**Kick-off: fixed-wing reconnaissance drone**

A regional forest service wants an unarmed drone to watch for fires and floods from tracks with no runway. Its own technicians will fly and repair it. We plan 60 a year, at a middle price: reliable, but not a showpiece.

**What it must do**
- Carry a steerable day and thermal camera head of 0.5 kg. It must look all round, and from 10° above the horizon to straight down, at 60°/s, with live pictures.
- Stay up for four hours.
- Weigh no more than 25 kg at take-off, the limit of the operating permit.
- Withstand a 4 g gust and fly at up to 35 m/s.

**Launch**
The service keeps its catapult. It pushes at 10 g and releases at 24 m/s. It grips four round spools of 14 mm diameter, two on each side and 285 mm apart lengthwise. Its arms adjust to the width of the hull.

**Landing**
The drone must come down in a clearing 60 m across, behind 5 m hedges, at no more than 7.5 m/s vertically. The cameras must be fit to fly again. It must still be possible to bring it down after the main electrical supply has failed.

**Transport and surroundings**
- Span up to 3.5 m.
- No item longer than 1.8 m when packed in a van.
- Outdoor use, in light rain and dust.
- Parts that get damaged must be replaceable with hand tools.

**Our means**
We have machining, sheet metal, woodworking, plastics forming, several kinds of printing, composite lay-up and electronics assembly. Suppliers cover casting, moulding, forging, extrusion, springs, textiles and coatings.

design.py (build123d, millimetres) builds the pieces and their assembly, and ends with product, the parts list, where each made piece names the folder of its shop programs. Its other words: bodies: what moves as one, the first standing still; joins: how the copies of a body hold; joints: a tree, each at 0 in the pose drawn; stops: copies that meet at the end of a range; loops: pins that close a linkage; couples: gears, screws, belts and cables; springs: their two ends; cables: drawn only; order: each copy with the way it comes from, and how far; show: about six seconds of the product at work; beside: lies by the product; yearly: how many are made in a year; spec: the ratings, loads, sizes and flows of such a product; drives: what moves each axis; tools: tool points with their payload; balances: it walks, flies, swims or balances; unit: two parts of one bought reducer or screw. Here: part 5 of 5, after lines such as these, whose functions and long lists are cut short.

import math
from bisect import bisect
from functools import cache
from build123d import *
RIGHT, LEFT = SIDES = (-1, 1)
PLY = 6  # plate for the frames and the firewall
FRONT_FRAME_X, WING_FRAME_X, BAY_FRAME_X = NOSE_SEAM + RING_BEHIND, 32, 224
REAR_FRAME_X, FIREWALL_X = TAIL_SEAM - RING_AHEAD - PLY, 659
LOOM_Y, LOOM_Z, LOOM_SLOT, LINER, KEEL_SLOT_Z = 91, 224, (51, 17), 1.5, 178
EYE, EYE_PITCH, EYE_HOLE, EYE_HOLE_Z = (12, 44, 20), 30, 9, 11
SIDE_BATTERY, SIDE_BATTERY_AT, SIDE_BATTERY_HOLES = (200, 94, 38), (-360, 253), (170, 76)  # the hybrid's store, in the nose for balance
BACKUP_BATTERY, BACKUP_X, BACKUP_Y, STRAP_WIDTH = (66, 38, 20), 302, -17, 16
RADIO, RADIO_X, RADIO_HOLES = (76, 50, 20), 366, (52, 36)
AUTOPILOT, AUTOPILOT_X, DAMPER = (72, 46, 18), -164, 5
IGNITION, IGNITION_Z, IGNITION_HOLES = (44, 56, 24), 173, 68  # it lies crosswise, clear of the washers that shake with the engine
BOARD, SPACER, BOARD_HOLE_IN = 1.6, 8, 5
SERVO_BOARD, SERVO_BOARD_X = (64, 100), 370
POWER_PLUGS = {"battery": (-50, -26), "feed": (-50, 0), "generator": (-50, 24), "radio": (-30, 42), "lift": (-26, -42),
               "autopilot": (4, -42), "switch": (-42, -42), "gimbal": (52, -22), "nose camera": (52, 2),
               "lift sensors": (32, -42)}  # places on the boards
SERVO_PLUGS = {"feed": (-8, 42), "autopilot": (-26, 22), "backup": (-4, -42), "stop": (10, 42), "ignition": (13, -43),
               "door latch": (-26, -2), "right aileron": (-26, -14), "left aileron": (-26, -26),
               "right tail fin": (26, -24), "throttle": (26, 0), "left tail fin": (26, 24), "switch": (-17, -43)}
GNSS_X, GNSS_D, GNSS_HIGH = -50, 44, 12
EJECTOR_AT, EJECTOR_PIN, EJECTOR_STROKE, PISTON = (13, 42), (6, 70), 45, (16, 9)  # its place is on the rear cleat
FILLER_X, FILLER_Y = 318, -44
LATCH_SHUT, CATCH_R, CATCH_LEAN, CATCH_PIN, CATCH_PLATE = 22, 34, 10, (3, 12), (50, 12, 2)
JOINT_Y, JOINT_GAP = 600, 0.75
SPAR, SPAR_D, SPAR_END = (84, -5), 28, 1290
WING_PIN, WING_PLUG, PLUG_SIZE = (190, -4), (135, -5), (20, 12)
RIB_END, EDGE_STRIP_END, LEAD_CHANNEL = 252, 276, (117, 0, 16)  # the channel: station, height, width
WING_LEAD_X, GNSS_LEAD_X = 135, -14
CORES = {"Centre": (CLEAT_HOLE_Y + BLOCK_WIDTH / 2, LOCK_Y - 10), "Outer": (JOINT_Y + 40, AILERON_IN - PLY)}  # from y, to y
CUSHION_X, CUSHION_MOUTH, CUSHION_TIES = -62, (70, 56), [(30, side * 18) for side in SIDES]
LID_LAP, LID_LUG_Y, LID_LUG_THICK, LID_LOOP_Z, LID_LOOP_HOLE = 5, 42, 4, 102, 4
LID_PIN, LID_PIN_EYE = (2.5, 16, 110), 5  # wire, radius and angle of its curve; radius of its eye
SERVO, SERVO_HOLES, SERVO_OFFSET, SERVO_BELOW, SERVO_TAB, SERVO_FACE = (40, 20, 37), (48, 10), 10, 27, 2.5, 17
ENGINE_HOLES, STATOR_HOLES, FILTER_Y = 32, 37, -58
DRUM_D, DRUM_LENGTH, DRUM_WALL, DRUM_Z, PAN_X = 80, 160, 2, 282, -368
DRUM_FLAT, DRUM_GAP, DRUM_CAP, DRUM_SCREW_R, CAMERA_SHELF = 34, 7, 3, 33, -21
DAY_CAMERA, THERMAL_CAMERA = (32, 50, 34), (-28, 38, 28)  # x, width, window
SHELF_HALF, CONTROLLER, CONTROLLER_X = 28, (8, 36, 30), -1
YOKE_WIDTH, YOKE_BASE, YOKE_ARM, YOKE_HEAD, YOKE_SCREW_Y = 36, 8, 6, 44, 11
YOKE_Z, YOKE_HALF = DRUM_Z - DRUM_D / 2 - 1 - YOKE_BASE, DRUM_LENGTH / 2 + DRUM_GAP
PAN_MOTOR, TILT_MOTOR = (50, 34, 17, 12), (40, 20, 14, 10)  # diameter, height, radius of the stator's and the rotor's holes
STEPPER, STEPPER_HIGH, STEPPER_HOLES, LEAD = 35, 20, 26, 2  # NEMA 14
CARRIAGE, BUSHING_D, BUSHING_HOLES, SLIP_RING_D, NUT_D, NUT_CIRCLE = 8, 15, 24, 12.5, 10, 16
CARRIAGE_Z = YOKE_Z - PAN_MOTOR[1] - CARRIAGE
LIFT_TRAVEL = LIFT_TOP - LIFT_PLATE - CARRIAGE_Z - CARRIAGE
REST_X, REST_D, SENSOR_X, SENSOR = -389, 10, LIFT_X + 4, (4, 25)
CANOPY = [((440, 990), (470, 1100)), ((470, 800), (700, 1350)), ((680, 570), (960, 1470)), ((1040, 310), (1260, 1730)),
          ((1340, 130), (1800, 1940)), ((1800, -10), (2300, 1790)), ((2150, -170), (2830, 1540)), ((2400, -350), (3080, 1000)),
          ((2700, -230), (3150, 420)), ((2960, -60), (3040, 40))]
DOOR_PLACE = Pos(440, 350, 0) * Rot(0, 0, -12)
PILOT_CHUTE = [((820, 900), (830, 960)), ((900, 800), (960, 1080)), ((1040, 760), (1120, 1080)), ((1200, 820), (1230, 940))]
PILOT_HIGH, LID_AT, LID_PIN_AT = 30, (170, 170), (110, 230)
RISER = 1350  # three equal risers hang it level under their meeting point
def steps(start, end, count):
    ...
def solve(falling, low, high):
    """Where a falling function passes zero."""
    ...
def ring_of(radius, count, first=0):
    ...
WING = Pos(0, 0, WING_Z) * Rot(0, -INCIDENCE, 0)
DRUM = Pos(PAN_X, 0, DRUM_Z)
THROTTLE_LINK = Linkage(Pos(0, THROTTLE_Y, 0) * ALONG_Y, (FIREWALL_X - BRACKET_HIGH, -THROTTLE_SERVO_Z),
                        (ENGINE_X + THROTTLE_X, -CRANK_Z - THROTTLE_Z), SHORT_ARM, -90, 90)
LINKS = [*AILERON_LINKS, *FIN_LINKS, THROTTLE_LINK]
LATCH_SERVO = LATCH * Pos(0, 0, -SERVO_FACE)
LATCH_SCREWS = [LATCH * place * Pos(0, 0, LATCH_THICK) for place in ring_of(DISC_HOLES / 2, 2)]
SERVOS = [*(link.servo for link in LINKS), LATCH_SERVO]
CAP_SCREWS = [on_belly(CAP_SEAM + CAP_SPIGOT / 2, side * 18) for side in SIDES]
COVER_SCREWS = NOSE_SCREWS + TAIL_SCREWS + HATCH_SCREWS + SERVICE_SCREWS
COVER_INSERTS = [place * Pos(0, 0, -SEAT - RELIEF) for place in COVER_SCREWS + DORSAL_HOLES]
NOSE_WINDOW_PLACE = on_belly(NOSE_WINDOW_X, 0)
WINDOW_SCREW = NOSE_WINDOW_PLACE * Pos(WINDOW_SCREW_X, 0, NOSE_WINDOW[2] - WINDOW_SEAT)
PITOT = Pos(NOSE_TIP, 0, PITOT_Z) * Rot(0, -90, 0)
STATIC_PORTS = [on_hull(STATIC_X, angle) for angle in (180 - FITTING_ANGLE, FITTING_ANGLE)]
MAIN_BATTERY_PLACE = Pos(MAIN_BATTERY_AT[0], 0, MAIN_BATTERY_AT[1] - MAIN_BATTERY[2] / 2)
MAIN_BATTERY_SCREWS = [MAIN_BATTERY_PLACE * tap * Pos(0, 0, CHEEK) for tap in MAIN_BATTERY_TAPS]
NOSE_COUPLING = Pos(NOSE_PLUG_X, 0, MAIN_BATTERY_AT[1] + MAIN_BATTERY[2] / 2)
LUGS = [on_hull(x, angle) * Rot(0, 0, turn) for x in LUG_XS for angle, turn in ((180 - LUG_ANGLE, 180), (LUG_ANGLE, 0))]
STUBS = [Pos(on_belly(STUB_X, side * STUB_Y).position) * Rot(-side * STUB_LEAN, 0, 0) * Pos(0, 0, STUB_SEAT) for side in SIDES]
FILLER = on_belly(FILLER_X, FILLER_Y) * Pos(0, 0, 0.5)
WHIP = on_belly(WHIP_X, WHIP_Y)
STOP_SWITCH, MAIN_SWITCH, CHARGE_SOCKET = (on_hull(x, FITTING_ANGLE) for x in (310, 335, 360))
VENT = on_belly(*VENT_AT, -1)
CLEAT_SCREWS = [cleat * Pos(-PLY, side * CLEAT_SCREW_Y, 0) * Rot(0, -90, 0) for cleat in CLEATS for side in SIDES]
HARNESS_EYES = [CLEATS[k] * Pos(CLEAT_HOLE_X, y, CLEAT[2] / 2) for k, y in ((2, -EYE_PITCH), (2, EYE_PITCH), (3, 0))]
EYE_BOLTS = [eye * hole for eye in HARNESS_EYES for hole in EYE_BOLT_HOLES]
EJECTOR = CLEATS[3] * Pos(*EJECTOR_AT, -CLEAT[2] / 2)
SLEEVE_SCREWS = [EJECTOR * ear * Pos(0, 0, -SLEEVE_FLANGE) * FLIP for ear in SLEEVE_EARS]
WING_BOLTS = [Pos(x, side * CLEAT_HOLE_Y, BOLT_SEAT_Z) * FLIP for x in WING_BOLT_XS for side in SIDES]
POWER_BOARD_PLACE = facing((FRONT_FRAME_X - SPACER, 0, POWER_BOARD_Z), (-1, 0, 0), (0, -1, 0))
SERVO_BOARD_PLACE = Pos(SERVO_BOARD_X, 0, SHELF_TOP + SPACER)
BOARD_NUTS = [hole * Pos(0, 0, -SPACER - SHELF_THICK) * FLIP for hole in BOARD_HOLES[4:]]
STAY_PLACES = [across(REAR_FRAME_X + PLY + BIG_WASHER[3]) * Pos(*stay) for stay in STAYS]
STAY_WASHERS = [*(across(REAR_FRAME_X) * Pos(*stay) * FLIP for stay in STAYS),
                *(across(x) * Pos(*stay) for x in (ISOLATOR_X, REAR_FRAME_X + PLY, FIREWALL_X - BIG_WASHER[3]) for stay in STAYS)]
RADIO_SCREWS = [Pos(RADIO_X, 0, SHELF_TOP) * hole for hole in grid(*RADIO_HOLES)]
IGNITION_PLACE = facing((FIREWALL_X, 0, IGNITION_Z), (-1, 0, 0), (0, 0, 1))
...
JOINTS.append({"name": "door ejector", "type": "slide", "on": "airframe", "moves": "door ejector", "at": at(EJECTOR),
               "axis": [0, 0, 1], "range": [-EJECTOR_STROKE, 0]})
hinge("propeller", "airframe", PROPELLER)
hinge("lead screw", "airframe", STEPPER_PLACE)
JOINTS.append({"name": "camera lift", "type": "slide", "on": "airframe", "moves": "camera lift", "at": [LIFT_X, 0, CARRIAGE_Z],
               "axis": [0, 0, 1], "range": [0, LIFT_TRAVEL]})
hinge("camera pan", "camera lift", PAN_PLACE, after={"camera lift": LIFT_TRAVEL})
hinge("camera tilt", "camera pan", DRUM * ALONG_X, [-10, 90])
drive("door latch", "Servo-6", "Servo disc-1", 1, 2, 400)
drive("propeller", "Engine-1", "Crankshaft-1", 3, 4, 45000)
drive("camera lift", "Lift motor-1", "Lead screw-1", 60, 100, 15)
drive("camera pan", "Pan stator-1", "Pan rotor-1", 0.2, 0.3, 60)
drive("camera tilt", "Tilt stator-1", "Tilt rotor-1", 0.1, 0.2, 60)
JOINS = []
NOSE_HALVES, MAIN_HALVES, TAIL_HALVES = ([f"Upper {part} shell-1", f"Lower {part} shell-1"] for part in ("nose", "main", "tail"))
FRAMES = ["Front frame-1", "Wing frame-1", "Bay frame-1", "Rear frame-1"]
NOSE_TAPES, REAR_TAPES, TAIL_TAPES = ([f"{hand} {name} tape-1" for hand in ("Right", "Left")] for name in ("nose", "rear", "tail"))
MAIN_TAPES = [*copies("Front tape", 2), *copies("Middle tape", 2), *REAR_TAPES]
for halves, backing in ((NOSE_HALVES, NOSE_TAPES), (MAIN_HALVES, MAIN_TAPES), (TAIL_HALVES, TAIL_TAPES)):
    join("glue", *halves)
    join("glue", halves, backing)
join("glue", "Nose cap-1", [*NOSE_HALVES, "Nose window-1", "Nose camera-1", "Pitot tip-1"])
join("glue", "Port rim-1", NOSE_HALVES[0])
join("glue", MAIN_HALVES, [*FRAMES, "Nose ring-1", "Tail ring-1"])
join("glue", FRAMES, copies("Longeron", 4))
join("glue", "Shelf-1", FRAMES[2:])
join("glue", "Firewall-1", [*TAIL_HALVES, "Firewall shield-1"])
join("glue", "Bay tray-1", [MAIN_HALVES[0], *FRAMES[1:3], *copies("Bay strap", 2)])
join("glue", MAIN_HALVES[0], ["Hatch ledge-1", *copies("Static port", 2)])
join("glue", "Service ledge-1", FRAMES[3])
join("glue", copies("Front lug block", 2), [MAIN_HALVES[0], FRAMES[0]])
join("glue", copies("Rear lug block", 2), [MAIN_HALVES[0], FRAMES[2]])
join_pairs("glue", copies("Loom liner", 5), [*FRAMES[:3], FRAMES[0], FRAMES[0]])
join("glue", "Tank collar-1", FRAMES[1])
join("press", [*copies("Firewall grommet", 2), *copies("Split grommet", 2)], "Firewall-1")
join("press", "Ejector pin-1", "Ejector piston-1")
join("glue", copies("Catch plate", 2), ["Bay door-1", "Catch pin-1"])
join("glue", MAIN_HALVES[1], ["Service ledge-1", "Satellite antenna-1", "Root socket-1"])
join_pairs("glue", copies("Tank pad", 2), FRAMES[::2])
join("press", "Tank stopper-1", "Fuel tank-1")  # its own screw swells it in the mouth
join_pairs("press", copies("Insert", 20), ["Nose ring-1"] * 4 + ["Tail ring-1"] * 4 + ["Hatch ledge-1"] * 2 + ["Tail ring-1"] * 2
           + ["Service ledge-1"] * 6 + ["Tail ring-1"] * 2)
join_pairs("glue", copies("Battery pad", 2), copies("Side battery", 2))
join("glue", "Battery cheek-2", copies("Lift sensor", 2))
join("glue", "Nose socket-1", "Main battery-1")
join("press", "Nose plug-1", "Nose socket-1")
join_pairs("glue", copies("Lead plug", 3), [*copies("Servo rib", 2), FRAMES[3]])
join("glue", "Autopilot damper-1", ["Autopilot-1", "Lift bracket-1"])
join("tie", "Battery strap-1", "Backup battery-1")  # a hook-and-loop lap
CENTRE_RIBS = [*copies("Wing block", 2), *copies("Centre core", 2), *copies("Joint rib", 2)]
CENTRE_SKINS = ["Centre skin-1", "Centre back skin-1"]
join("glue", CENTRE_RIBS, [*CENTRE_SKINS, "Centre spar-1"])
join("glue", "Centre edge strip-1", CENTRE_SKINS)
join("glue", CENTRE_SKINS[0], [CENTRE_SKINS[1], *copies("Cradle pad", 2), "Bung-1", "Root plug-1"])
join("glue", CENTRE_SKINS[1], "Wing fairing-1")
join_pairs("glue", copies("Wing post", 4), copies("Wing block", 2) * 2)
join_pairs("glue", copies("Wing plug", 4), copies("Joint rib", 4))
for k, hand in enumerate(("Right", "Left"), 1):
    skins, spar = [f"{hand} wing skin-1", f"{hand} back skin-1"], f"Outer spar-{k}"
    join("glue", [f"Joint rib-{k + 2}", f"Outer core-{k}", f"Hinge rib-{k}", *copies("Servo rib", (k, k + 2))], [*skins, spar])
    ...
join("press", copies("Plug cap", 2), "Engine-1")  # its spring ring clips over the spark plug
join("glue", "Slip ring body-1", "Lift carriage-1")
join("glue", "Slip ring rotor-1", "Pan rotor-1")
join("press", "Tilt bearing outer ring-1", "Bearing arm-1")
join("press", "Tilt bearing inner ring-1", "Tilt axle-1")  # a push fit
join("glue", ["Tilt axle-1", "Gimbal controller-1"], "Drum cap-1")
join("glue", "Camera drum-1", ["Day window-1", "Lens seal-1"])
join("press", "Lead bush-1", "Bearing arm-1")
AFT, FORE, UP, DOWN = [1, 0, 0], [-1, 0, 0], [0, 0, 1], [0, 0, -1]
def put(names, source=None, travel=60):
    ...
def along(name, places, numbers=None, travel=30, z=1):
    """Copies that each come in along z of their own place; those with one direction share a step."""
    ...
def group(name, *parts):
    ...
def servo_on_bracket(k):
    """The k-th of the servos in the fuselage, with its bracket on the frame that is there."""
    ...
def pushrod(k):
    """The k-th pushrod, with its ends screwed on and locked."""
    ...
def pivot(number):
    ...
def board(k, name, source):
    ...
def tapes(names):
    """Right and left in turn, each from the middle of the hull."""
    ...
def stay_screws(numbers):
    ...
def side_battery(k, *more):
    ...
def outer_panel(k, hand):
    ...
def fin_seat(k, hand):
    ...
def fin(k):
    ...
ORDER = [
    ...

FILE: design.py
    *group("camera head", put("Lift carriage-1"), put(copies("Guide bushing", 2), DOWN), along("Bushing screw", BUSHING_SCREWS),
           put(["Pan stator-1", "Pan rotor-1"], UP), along("Pan screw", PAN_SCREWS), put(["Slip ring body-1", "Slip ring rotor-1"], DOWN),
           put("Yoke base-1", UP), along("Yoke screw", YOKE_SCREWS), put("Motor arm-1", FORE), along("Arm screw", ARM_SCREWS, (1, 2)),
           put("@drum", UP, 100), along("Tilt screw", TILT_SCREWS), put("@idle end", AFT, 20), along("Arm screw", ARM_SCREWS, (3, 4))),
    *group("lift", put("Lift bracket-1"), put(["Lift motor-1", "Lead screw-1", "Lead nut-1"], UP), along("Lift motor screw", STEPPER_SCREWS),
           put(copies("Guide rod", 2), UP), along("Guide screw", GUIDE_SCREWS, (1, 2)), put("@camera head", UP, 170), along("Nut screw", NUT_SCREWS),
           put("Autopilot damper-1", UP), put("Autopilot-1", UP), put("Lift bracket-2", UP), along("Guide screw", GUIDE_SCREWS, (3, 4))),
    *put("Nose ring-1", FORE), *along("Insert", COVER_INSERTS, range(1, 5)), *put("@lift", FORE), *along("Lift screw", LIFT_SCREWS),

    *put(copies("Longeron", 4), AFT), *put("Tank pad-1", AFT), *put("Fuel tank-1", AFT, 560), *put("Tank stopper-1", AFT), *put("Tank pad-2", AFT),
    *group("wing frame", put(FRAMES[1]), put("Loom liner-2", AFT), put("Tank collar-1", FORE), put("Cleat-1", AFT), along("Cleat screw", CLEAT_SCREWS, (1, 2))),
    *put("@wing frame", AFT, 400),
    *group("plunger", put("Ejector piston-1"), put("Ejector pin-1", UP, 20)),
    *group("ejector", put("Rear cleat-1"), put("@plunger", DOWN, 70), put("Ejector spring-1", DOWN), put("Ejector sleeve-1", DOWN, 100),
           along("Sleeve screw", SLEEVE_SCREWS)),
    *group("bay frame", put(FRAMES[2]), put("Loom liner-3", AFT), put("Cleat-2", FORE), put("@ejector", AFT), along("Cleat screw", CLEAT_SCREWS, (3, 4, 7, 8))),
    *put("@bay frame", AFT, 230),
    *put("Bay tray-1", UP), *put(copies("Bay strap", 2), UP), *along("Harness eye", HARNESS_EYES), *along("Harness bolt", EYE_BOLTS, travel=40),
    *group("shelf", put("Shelf-1"), servo_on_bracket(4), put("Latch lever-1", [0, 1, 0]), along("Latch screw", LATCH_SCREWS), put("Radio-1", DOWN),
           along("Radio screw", RADIO_SCREWS), board(2, "Servo board", UP), along("Board nut", BOARD_NUTS),
           put("Backup battery-1", UP), [{"put": ["Battery strap-1"], "in_place": "threaded"}]),
    *put("@shelf", AFT, 200),
    *group("rear frame", put(FRAMES[3]), servo_on_bracket(1), servo_on_bracket(2), along("Stay washer", STAY_WASHERS, range(9, 13)),
           along("Tail stay", STAY_PLACES), stay_screws(range(1, 5)), put("Lead plug-3", FORE)),
    *put("@rear frame", AFT), *put("Tail ring-1", AFT, 270), *along("Insert", COVER_INSERTS, (5, 6, 7, 8, 11, 12, 19, 20)),
    *(step for k in (3, 4) for step in (*pushrod(k), *put(f"@{CONTROLS[k - 1][0]} pushrod", way(LINKS[k - 1].plane), 12), *pivot(2 * k - 1))),
    *group("service ledge", put("Service ledge-1"), along("Insert", COVER_INSERTS, range(13, 19))),
    *group("lower half", put(MAIN_HALVES[1]), put("@service ledge", UP), put("Root socket-1", UP),
           put("Satellite antenna-1", DOWN), tapes(MAIN_TAPES)), *put("@lower half", DOWN, 100),
    *group("upper half", put(MAIN_HALVES[0]), put("Hatch ledge-1", DOWN), along("Insert", COVER_INSERTS, (9, 10)), along("Launch lug", LUGS),
           along("Front lug block", LUGS[:2], z=-1), along("Rear lug block", LUGS[2:], z=-1), along("Lug screw", LUG_SCREWS), along("Lug nut", LUG_NUTS),
           along("Stop switch", [STOP_SWITCH], z=-1), along("Main switch", [MAIN_SWITCH], z=-1), along("Switch nut", [STOP_SWITCH, MAIN_SWITCH]),
           along("Charge socket", [CHARGE_SOCKET], z=-1), along("Socket nut", [CHARGE_SOCKET]), along("Static port", STATIC_PORTS, z=-1)),
    *put("@upper half", UP, 120),

    *group("firewall", put("Firewall-1"), put("Firewall shield-1", AFT), put(copies("Firewall grommet", 2), AFT),
           put(copies("Split grommet", 2), AFT), along("Engine isolator", ISOLATORS), along("Isolator sleeve", MOUNTS), along("Isolator washer", MOUNT_WASHERS),
           along("Engine standoff", STANDOFFS), along("Isolator bolt", MOUNT_BOLTS, travel=40),
           put("Ignition unit-1", FORE), along("Ignition screw", IGNITION_SCREWS), along("Ignition nut", IGNITION_NUTS),
           servo_on_bracket(3), pushrod(5), put("@throttle pushrod", way(THROTTLE_LINK.rod), 240), pivot(9)),
    *group("upper tail", put(TAIL_HALVES[0]), put("Whip antenna-1", way(WHIP)), along("Antenna nut", ANTENNA_NUTS, [3])),
    *group("lower tail", put(TAIL_HALVES[1]), tapes(TAIL_TAPES)),
    # The stays place the firewall and the ring places the shells; only then are they bonded to each other
    *along("Stay washer", STAY_WASHERS, range(13, 17)),
    *put("@firewall", AFT, 120), *stay_screws(range(5, 9)), *put("@lower tail", DOWN, 100), *put("@upper tail", UP, 100),
    *along("Cover screw", COVER_SCREWS, range(5, 9)), *fin_seat(1, "Right"), *fin_seat(2, "Left"), *fin(1), *fin(2),
    *put("Dorsal fin-1", DOWN), *along("Dorsal screw", DORSAL_SCREWS),
    *group("engine", put("Engine plate-1"), put(["Generator stator-1", "Fuel filter-1"], FORE), along("Stator screw", STATOR_SCREWS), put("Filter screw-1", AFT),
           put("Pilot ring-1", FORE),
           put(["Engine-1", "Crankshaft-1", "Throttle lever-1"], AFT, 70), along("Engine screw", ENGINE_SCREWS, travel=70), put("Generator rotor-1", FORE),
           put("Rotor nut-1", FORE), along("Plug cap", PLUG_CAPS)),
    *put("@engine", AFT, 100), *along("Plate screw", PLATE_SCREWS, travel=18), *pivot(10), *put(["Right muffler-1", "Left muffler-1"], UP),
    *along("Muffler screw", MUFFLER_SCREWS, travel=50),
    *put("Propeller-1", AFT), *put("Propeller washer-1", AFT), *along("Propeller bolt", PROP_BOLTS, travel=40),

    *side_battery(1, put(["Main battery-1", "Stow rest-1"], [0, 1, 0]), along("Battery screw", SIDE_BATTERY_SCREWS + MAIN_BATTERY_SCREWS, range(9, 13)),
                  along("Rest screw", REST_SCREWS, [1])),
    *side_battery(2), *along("Battery screw", SIDE_BATTERY_SCREWS + MAIN_BATTERY_SCREWS, range(13, 17)),
    *along("Rest screw", REST_SCREWS, [2]), *along("Lift sensor", LIFT_SENSORS), *put("Nose socket-1", UP),
    *group("nose", put("Nose cap-1"), put("Pitot tip-1", FORE), put("Nose camera-1", way(NOSE_WINDOW_PLACE)), put("Nose window-1", way(NOSE_WINDOW_PLACE)),
           along("Window screw", [WINDOW_SCREW]), group("lower nose", put(NOSE_HALVES[1]), tapes(NOSE_TAPES)), put("@lower nose", DOWN, 100),
           group("upper nose", put(NOSE_HALVES[0]), put("Port rim-1", DOWN)), put("@upper nose", UP, 120), along("Cap screw", CAP_SCREWS)),
    *put("@nose", FORE, 440), *along("Cover screw", COVER_SCREWS, range(1, 5)), *put("Nose plug-1", UP),
    *group("service cover", put("Service cover-1"), along("Vent valve", [VENT]), along("Vent nut", [VENT_NUT])),
    *put("@service cover", DOWN), *along("Cover screw", COVER_SCREWS, range(13, 17)),
    *group("hatch", put("Antenna hatch-1"), along("Stub antenna", STUBS), along("Antenna nut", ANTENNA_NUTS, (1, 2)), put("Filler valve-1", way(FILLER)),
           put("Filler nut-1", way(FILLER_NUT))),
    *put("@hatch", UP), *along("Cover screw", COVER_SCREWS, range(9, 13)),

    *group("centre section", put("Centre spar-1"), *(put(name, [0, SIDES[k % 2], 0], JOINT_Y) for k, name in enumerate(CENTRE_RIBS)),
           put("Wing plug-1", [0, -1, 0]), put("Wing plug-2", [0, 1, 0]), put("Centre edge strip-1", AFT),
           group("belly skin", put(CENTRE_SKINS[0]), put("Root plug-1", DOWN)), put("@belly skin", way(WING)), put(CENTRE_SKINS[1], way(WING, z=-1)),
           put([*copies("Cradle pad", 2), "Bung-1"], way(WING)), put(copies("Wing post", 4), UP), put("Wing fairing-1", way(WING, z=-1))),
    *put("@centre section", DOWN), *along("Wing washer", WING_BOLTS), *along("Wing bolt", WING_BOLTS, travel=60),
    *outer_panel(1, "Right"), *outer_panel(2, "Left"),
    *group("door", put("Bay door-1"), put(copies("Catch plate", 2), way(DOOR_PLACE, 1, 0, 0)), along("Catch pin", [DOOR_PLACE * DOOR_CATCH])),
    *put("@door", AFT), *put("Pilot chute-1", UP), *put("Canopy-1", UP), *put("Landing cushion-1", FORE), *put(["Cushion lid-1", "Lid pin-1"], FORE),
]

# ---- Cables, hoses and cords
CABLES = []
LOOM, HOSE, CORD = "black rubber", "#2f8fd8 plastic", "#f1f2f8 plastic"


def cable(d, finish, *points, body="airframe"):
    """A body's name among the points holds for those after it."""
    route = []
    for point in points:
        if isinstance(point, str):
            body = point
        else:
            route.append((body, Vector(*point)))
    legs = [(b - a).normalized() for (_, a), (_, b) in zip(route, route[1:])]
    ways = [legs[0], *((a + b).normalized() for a, b in zip(legs, legs[1:])), legs[-1]]
    CABLES.append({"d": d, "finish": finish, "through": [[on, xyz(point), xyz(heading)] for (on, point), heading in zip(route, ways)]})


def power_plug(name, lead=16):
    return [at(POWER_BOARD_PLACE, *POWER_PLUGS[name], BOARD + z) for z in (8, 8 + lead)]


def servo_plug(name):
    return [at(SERVO_BOARD_PLACE, *SERVO_PLUGS[name], BOARD + z) for z in (2, 8)]


def far_wall(z):
    """Round the front frame and aft through the slots of three frames."""
    return [(-165, 80, z), (-140, LOOM_Y, z), *((x, LOOM_Y, z) for x in (FRONT_FRAME_X, WING_FRAME_X, BAY_FRAME_X + PLY))]


def servo_lead(k):
    return [at(SERVOS[k], SERVO_OFFSET, 0, -SERVO_BELOW - z) for z in (5, 0)]


def firewall_way(name, dy=0):
    (y, z), _ = FIREWALL_WAYS[name]
    return [(FIREWALL_X - 6, y + dy, z), (FIREWALL_X + PLY + 6, y + dy, z)]


def stopper_tube(k):
    return [at(TANK * TANK_MOUTH_AT * ring_of(7, 3, 60)[k], z=z) for z in (20, 40)]


cable(6, LOOM, *power_plug("battery", 12), (-185, 64, 220), (-225, 68, 222), (SIDE_BATTERY_AT[0] + SIDE_BATTERY[0] / 2, 68, 222))
for side in SIDES:
    cable(5, LOOM, (-410, side * 58, SIDE_BATTERY_AT[1] - SIDE_BATTERY[1] / 2), (-414, side * 56, 195), (-434, side * 46, 188), (-460, side * 30, 198),
          (-480, side * 26, 216), at(MAIN_BATTERY_PLACE, 28, side * 26))
cable(4, LOOM, *power_plug("feed"), (-170, 62, 244), *far_wall(232), (280, 80, 240), (335, 66, 262), (350, 65, 284), (356, 62, 304), (361, 51, 312),
      *servo_plug("feed")[::-1])
cable(5, LOOM, *power_plug("generator"), (-172, 62, 262), *far_wall(241), (300, 82, 236), (350, 82, 200), (385, 84, 192), (401, 84, 200), at(LEAD_PLUGS[2], -10, 0, 4))
cable(5, LOOM, at(LEAD_PLUGS[2], 10, 0, 4), (398, 78, 244), (388, 62, 256), (400, 53, 262), (425, 52, 262), (520, 62, 258), (620, 66, 244),
      *firewall_way("left plug", -3), (695, 58, 243), (712, 42, 245), (722, 36, 245))
cable(3, LOOM, *power_plug("radio"), (-176, 46, 278), (-182, 68, 240), *far_wall(223), (270, 70, 240), (305, 24, 268), (RADIO_X - RADIO[0] / 2, 18, 270))
cable(4, LOOM, (-170, AUTOPILOT[1] / 2, 177), (-170, 45, 182), (-172, 66, 198), *far_wall(215), (275, 84, 222), (320, 67, 255), (331, 65, 284), (335, 58, 305),
      (340, 38, 313), *servo_plug("autopilot")[::-1])
cable(3, LOOM, *power_plug("autopilot", 8), (-157, 0, 200), (-162, 0, 186))
cable(3, LOOM, *power_plug("lift", 10), (-175, 34, 198), (-196, 36, 184), (-204, 26, 176), (-206, 12, 176))
cable(3, LOOM, (GNSS_X + GNSS_D / 2, 0, 146), (-20, 0, 147), (GNSS_LEAD_X, 0, 153), (-16, 0, 163), (-28, 0, 168), (-90, 0, 169), (-114, 0, 176),
      (AUTOPILOT_X + AUTOPILOT[0] / 2, 0, 177))
cable(2.5, LOOM, *power_plug("nose camera"), (-178, -64, 232), (-215, -72, 204), (-270, -70, 192), (-400, -60, 188), (-440, -48, 192), (-462, -36, 212),
      (-468, -34, 280), (-470, -24, 300), at(NOSE_COUPLING, 3, -6, 5))
cable(4, "clear", (-172, -AUTOPILOT[1] / 2, 177), (-172, -36, 177), (-175, -50, 177), (-195, -60, 178), (-270, -62, 176), (-400, -56, 178), (-442, -42, 186),
      (-464, -30, 210), (-469, -28, 276), (-469, -14, 298), at(NOSE_COUPLING, 6, -3, 5))
# The nose's own lines have slack for their plug to be lifted out of the camera port
cable(2.5, LOOM, at(NOSE_WINDOW_PLACE, z=-26), (-562, -8, 290), (-556, -16, 302), (-535, -30, 303), (-505, -50, 306), (-480, -42, 312), (-494, -20, 318),
      at(NOSE_COUPLING, -2, -5, 20))
cable(4, "clear", at(PITOT, z=-24), at(PITOT, z=-32), (-568, 10, 272), (-557, 18, 300), (-535, 30, 303), (-505, 50, 306), (-480, 42, 312), (-494, 20, 318),
      at(NOSE_COUPLING, -2, 5, 20))
for side, port in zip(SIDES, STATIC_PORTS):
    cable(4, "clear", at(port, z=-10), at(port, z=-18), (-92, side * 88, 230), (-100, side * LOOM_Y, 210), (FRONT_FRAME_X, side * LOOM_Y, 206),
          (-140, side * 84, 196), (-148, side * 56, 182), (-148, side * AUTOPILOT[1] / 2, 180))
for sensor, dy in zip(LIFT_SENSORS, (0, 3)):
    z = sensor.position.Z
    cable(2, LOOM, at(sensor, z=SENSOR[1]), (SENSOR_X + 3, 78, z), (-205, 78, (z + 200) / 2), (-176, 56, 200 + dy), (-164, 4, 200 + dy), *power_plug("lift sensors", 12)[::-1])

SLIP_RING_Z, GROOVE_Z = CARRIAGE_Z + CARRIAGE - 24, YOKE_Z + YOKE_BASE - 2
cable(4, LOOM, *power_plug("gimbal", 8), (-166, -36, 216), (-196, -22, 196), (-211, -22, 178), (-246, -22, 174), (-266, -14, 164),
      (-284, 20, 154), (-312, 52, 156), (-350, 50, 160), "camera lift", (-372, 28, 157), (PAN_X - 1, 6, 160), (PAN_X, 0, SLIP_RING_Z))
cable(2, LOOM, (PAN_X + 6, 0, SLIP_RING_Z + 3), (PAN_X + 24, 0, SLIP_RING_Z + 5), (PAN_X + 42, 0, 192), (PAN_X + 41, 0, 206),
      (PAN_X + PAN_MOTOR[0] / 2, 0, 212), body="camera lift")
for y in SIDES:  # the drum's supply pair, and beside it its video and data lead
    cable(2, LOOM, (PAN_X + 1, y, 211), (PAN_X + 1, y, GROOVE_Z - 7), (PAN_X + 9, y, GROOVE_Z), (PAN_X + 20, y, GROOVE_Z), (PAN_X + YOKE_HALF - 8, y, GROOVE_Z),
          (PAN_X + YOKE_HALF + YOKE_ARM, y, GROOVE_Z + 1), (PAN_X + YOKE_HALF + 16, y, 250), (PAN_X + YOKE_HALF + 17, y, 272), (PAN_X + YOKE_HALF + 8, y, DRUM_Z),
          "camera tilt", (PAN_X + DRUM_LENGTH / 2 - AXLE_PILOT, y, DRUM_Z), at(DRUM, 63, y, 10), at(DRUM, 59, y, 25), at(DRUM, 8, y, 25),
          at(DRUM, CONTROLLER_X, y, CAMERA_SHELF + CONTROLLER[2]), body="camera pan")
cable(2, LOOM, (PAN_X - 1, 0, 211), (PAN_X - 1, 0, GROOVE_Z - 7), (PAN_X - 9, 0, GROOVE_Z), (PAN_X - 20, 0, GROOVE_Z), (PAN_X - 65, 0, GROOVE_Z),
      (PAN_X - 81, 0, GROOVE_Z),
      (PAN_X - 84, 0, 247), (PAN_X - 84, 0, DRUM_Z - TILT_MOTOR[0] / 2), body="camera pan")
for side, (x, width, _) in zip(SIDES, (THERMAL_CAMERA, DAY_CAMERA)):
    cable(2, LOOM, at(DRUM, CONTROLLER_X + side * CONTROLLER[0] / 2), at(DRUM, x - side * width / 2), body="camera tilt")

for side, hand, z in ((RIGHT, "right", 203.5), (LEFT, "left", 208)):
    x, y = SERVO_BOARD_X + SERVO_PLUGS[f"{hand} aileron"][0], SERVO_PLUGS[f"{hand} aileron"][1]
    cable(3, LOOM, *servo_plug(f"{hand} aileron"), (x + 1, y - 12, 313), (x - 3 * side, -58, 304), (x - 3 * side, -65, 282), (x - 20, -56, z + 42),
          (290, 30, z - 6), (255, 82, z),
          (BAY_FRAME_X + PLY, LOOM_Y, z), (BAY_FRAME_X - 14, LOOM_Y, z), (175, 70, z - 16), (150, 40, 169), (WING_LEAD_X + 3 * side, 20, 161),
          at(ROOT_COUPLING, 3 * side, 6, 8))
    station, height, _ = LEAD_CHANNEL
    cable(3, LOOM, at(ROOT_COUPLING, 0, side * 6, -9), at(WING, 130, side * 20, 1), at(WING, station + 2, side * 34, height),
          *(at(WING, station, side * y, height) for y in steps(*CORES["Centre"], 8)), at(WING, WING_PLUG[0], side * 568, WING_PLUG[1]),
          at(WING, WING_PLUG[0], side * (JOINT_Y - 16), WING_PLUG[1]))
    plug = LEAD_PLUGS[side == LEFT]
    cable(3, LOOM, at(WING, WING_PLUG[0], side * (JOINT_Y + 16), WING_PLUG[1]), at(WING, 130, side * 627, -3),
          *(at(WING, station, side * y, height) for y in steps(*CORES["Outer"], 8)), at(WING, 130, side * 992, -3), at(WING, 156, side * 1002, -4),
          at(WING, 163, side * 1016, -4), at(plug, -6, side * 5, 4))
    cable(3, LOOM, at(plug, 4, side * 5, 4), at(WING, 163, side * 1022, -9), at(WING, 160, side * 1008, -10), at(WING, 160, side * 992, -9),
          at(WING, 144, side * 992, -8), *servo_lead(side == LEFT))
    cable(3, LOOM, *servo_plug(f"{hand} tail fin"), (402, side * 25, 308), (420, side * 30, 305), (450, side * 40, 292), (460, side * 54, 268),
          *servo_lead(2 + (side == LEFT)))
    cable(5, "stainless steel", at(IGNITION_PLACE, 0, side * IGNITION[1] / 2, 16), (640, side * 48, 178), (634, side * 62, 196), (632, side * 64, 228),
          *firewall_way(f"{hand} plug", 3), (730, side * 80, 240), at(PLUG_CAPS[side == LEFT], -24, 0, 6))
    cable(2.5, LOOM, at(STUBS[side == LEFT], z=-STUB_GRIP - 6), (388, side * 44, 303), (392, side * 55, 298), (386, side * 65, 282), (378, side * 66, 240),
          (350, side * 62, 212), (332, side * 54, 238), (356, side * 48, 264), (376, side * 40, 269), (380, side * RADIO[1] / 2, 270))  # slack to lift the hatch
cable(2.5, LOOM, at(WHIP, z=-7), (682, 30, 298), (676, 8, 294), *firewall_way("antenna")[::-1], (600, -14, 292), (450, 0, 258), (418, 0, 256),
      (RADIO_X + RADIO[0] / 2, 0, 266))
cable(3, LOOM, *servo_plug("throttle"), (402, 0, 308), (420, 0, 305), (560, -30, 288), (615, -44, 277), *servo_lead(4))
cable(3, LOOM, *servo_plug("door latch"), (336, -2, 313), (320, -4, 313), (304, -2, 310), at(LATCH_SERVO, SERVO_OFFSET, -1, -SERVO_BELOW))
cable(5, LOOM, (BACKUP_X + BACKUP_BATTERY[0] / 2, -28, 299), (343, -30, 312), (356, -37, 318), *servo_plug("backup")[::-1])
cable(2.5, LOOM, *servo_plug("switch"), (354, -30, 316), (352, 20, 318), (346, 52, 309), (342, 65, 284), (340, 72, 256), at(MAIN_SWITCH, 3, 0, -16))
cable(4, LOOM, *power_plug("switch"), (-166, 58, 212), *far_wall(227.2), (290, 88, 228), (322, 78, 238), (333, 82, 248), at(MAIN_SWITCH, z=-16))
cable(2.5, LOOM, at(MAIN_SWITCH, 4, 0, -16), at(MAIN_SWITCH, 12, 0, -20), at(CHARGE_SOCKET, -6, 0, -21), at(CHARGE_SOCKET, z=-16))
cable(3, LOOM, *servo_plug("stop"), (372, 48, 309), (346, 64, 300), (338, 67, 282), (322, 76, 256), at(STOP_SWITCH, z=-16))
cable(3, LOOM, *servo_plug("ignition"), (388, -36, 310), (404, -36, 307), (420, -37, 305), (520, -24, 262), (600, -6, 190), at(IGNITION_PLACE, z=IGNITION[2]))
cable(3, LOOM, at(IGNITION_PLACE, 12, -10, IGNITION[2]), (617, -22, 184), (614, -58, 194), (622, -71, 228), *firewall_way("right plug", -3),
      (740, -72, 226), (774, -49, 216), (790, -22, 226))

cable(5, HOSE, *stopper_tube(0), (330, -6, 226), (425, -6, 228), (540, -36, 250), (620, -60, 267), *firewall_way("fuel"), (700, FILTER_Y, 249), at(FILTER, z=-42))
cable(5, HOSE, at(FILTER, 0, 17, -12), at(FILTER, 0, 32, -12), (738, -46, 300), (708, -16, 318), (712, 8, 342), (770, 10, 364), (818, 9, 338), (829, 8, 300))
cable(5, HOSE, *stopper_tube(1), (270, -14, 230), (300, -40, 200), (335, -52, 205), (338, -48, 238), (FILLER_X + 2, FILLER_Y + 3, 262), (FILLER_X, FILLER_Y + 3, 286), at(FILLER, z=-22))
cable(5, HOSE, *stopper_tube(2), (275, 4, 214), (310, 30, 204), (340, 14, 206), (332, -14, 208), at(VENT, z=-42), at(VENT, z=-22))

CANOPY_NECK = (*CANOPY[2][0], 4)


def riser(k, x, gap, bight):
    return [at(HARNESS_EYES[k], z=EYE_HOLE_Z), at(HARNESS_EYES[k], 12, 3, EYE_HOLE_Z + 4), (x - 10, 40, 334), (x, 78, 332), (x + 25, 112, 296), (x + 70, 122 + gap, 215),
            (max(x + 120, 290), 132 + gap, 168), (410, 160 + gap, 60), (560, 180 + gap, 4), (690 + bight, 270 - bight / 2, 4), (710 - gap, 450, 4), CANOPY_NECK]


def length_of(points):
    return sum(math.dist(a, b) for a, b in zip(points, points[1:]))


for run in ((0, 20, 0), (1, 50, 5), (2, 262, 10)):
    cable(4, CORD, *riser(*run, solve(lambda bight: RISER - length_of(riser(*run, bight)), 0, 400)))
# The engine is stopped first. The ejector throws the door, the door draws the pilot chute, and that draws the canopy; only the canopy is tied to the airframe
PILOT_NECK = (*PILOT_CHUTE[0][0], 3)
cable(2, CORD, at(DOOR_PLACE, -155, 66, 12), at(DOOR_PLACE, -150, 84, 6), (420, 560, 2), (640, 760, 2), PILOT_NECK)
cable(3, CORD, (*PILOT_CHUTE[-1][1], 3), (1700, 900, 3), (2400, 400, 3), (*CANOPY[-1][1], 3))
for x, y in CUSHION_TIES:
    cable(4, CORD, (x, y, 97), (x, y, 84), (x + 34, y - 30, 52), (80, y - 90, 12))
# This line is tied into the left riser. As that stretches, it draws the lid pin, then the lid, and the lid draws the cushion out by a break thread
cable(2, CORD, riser(1, 50, 5, 0)[6], (302, 150, 120), (300, 200, 30), (260, 270, 4), (170, 285, 4),
      (LID_PIN_AT[0] + LID_PIN[1], LID_PIN_AT[1] - LID_PIN_EYE, 4), (165, 218, 6), (205, 200, 12), (LID_AT[0] + 16, LID_AT[1], 4))
# The lid's closing loop is knotted in the right lug, and hangs free once the pin is out
cable(2, CORD, *((CUSHION_X, y - LID_LUG_Y, LID_LOOP_Z - drop) for y, drop in ((-4, 0), (0, 0), (4, 0.5), (10, 9), (14, 40), (30, 76))))

product = {
    "name": "Fixed-wing reconnaissance drone",
    "yearly": 60,
    "pieces": PIECES,
    "bodies": BODIES,

    "joins": JOINS,
    "joints": JOINTS,
    "loops": LOOPS,
    "couples": [{"follows": "lead screw", "drive": "camera lift", "ratio": -360 / LEAD, "between": ["Lead screw-1", "Lead nut-1"], "unit": True}],
    "stops": [{"joint": "camera lift", "at": 0, "between": ["Lift carriage-1", "Stow rest-1"]},
              {"joint": "camera lift", "at": LIFT_TRAVEL, "between": ["Lift carriage-1", "Lift bracket-2"]},
              {"joint": "door ejector", "at": 0, "between": ["Ejector piston-1", "Rear cleat-1"]},
              {"joint": "door ejector", "at": -EJECTOR_STROKE, "between": ["Ejector piston-1", "Ejector sleeve-1"]}],
    "springs": [{"copy": "Ejector spring-1", "from": ["airframe", at(EJECTOR, z=SPRING_SEAT)], "to": ["door ejector", at(EJECTOR, z=-PISTON[1])]}],
    "drives": DRIVES,
    "tools": [{"on": "Camera drum-1", "at": at(DRUM), "payload_kg": 0.5}],
    "balances": True,
    "beside": ["Bay door-1", *copies("Catch plate", 2), "Catch pin-1", "Pilot chute-1", "Canopy-1", "Landing cushion-1", "Cushion lid-1",
               "Lid pin-1"],  # thrown out on landing, and still on their cords
    # Supply rails and what hangs on them:
    #   22.2 V, 4.9 A peak: the main and side batteries in parallel, through a 7.5 A fuse at their plug and a transistor. Their own charge
    #     control takes 30 to 45 V from the generator's rectifier, or through a diode from the charge socket. The radio (0.45 A) hangs
    #     on this rail by its own fuse
    #   12 V, 5 A for 3.8 A peak: power board, to the lift's A4988 driver (0.6 A) and two end sensors, the nose camera (0.1 A) and, by two
    #     pairs in the gimbal lead and the slip ring, the pan and tilt motors (2.5 A, own drivers and encoders), their controller
    #     and both cameras (0.55 A). Each camera has its own video line to the radio
    #   5 V, 3 A: power board, to the autopilot with its sensors and the satellite receiver with the compass
    #   8.1 V, 5 A from the servo board's converter, and 15.8 A peak with the backup battery (XT30 plug, 20 A fuse, transistor, diode):
    #     six servos, each with its own fuse, lead, driver and potentiometer, the ignition unit with its Hall sensor and fuse,
    #     and the autopilot's second input, so that it can still open the door. This rail keeps the backup battery charged
    #     through a resistor, and the autopilot reads that battery's voltage. A diode in the converter's feed keeps the backup battery
    #     off a dead or shorted 22.2 V rail
    #   Main switch: it carries only the two transistors' gate currents, and closes to turn them off, so a broken lead leaves them on
    #   Stop: the stop switch breaks the ignition's supply, and the autopilot holds its kill input. No axis has a brake. The head pans
    #     only while the upper end sensor sees the carriage, and the lift runs only while the pan encoder reads zero.
    "cables": CABLES,
    "order": ORDER,
    "show": [
        {"move": {"camera lift": LIFT_TRAVEL, "propeller": 720, "door latch": LATCH_SHUT, "door ejector": -EJECTOR_STROKE}, "seconds": 1.5},
        {"move": {"camera pan": 180, "camera tilt": 70, "throttle": 35, "propeller": 2160, "right aileron": 22, "left aileron": 22}, "seconds": 1.5},
        {"move": {"camera pan": 360, "camera tilt": 0, "propeller": 3600, "right aileron": -22, "left aileron": -22, "right tail fin": -34,
                  "left tail fin": 22}, "seconds": 1.5},
        {"move": {"camera lift": 0, "throttle": -35, "propeller": 4320, "right aileron": 0, "left aileron": 0, "right tail fin": 12, "left tail fin": -22},
         "seconds": 1.5},
        {"move": {"door latch": 0, "throttle": 0, "right tail fin": 0, "left tail fin": 0}, "seconds": 0.5},
        {"move": {"door ejector": 0}, "seconds": 0.3},
    ],
    "spec": {
        "grams": 20200,
        "volts": 22.2,
        "loads": [  # at 24.5 kg with fuel: 15 g as the canopy opens, 10 g on the catapult, 4 g in a gust; one of each pair
            {"on": "Harness eye-1", "newtons": 860, "way": UP},
            {"on": "Harness eye-3", "newtons": 1900, "way": UP},
            {"on": "Harness eye-3", "newtons": 1900, "way": AFT},
            {"on": "Engine-1", "newtons": 300, "way": DOWN},
            {"on": "Launch lug-1", "newtons": 600, "way": FORE},
            {"on": "Outer spar-2", "newtons": 220, "way": DOWN, "at": at(WING, SPAR[0], 1000, SPAR[1])},
            {"on": "Left wing tip-1", "newtons": 80, "way": DOWN, "at": at(WING, SPAR[0] + 20, SPAR_END, SPAR[1])},
        ],
    },
}
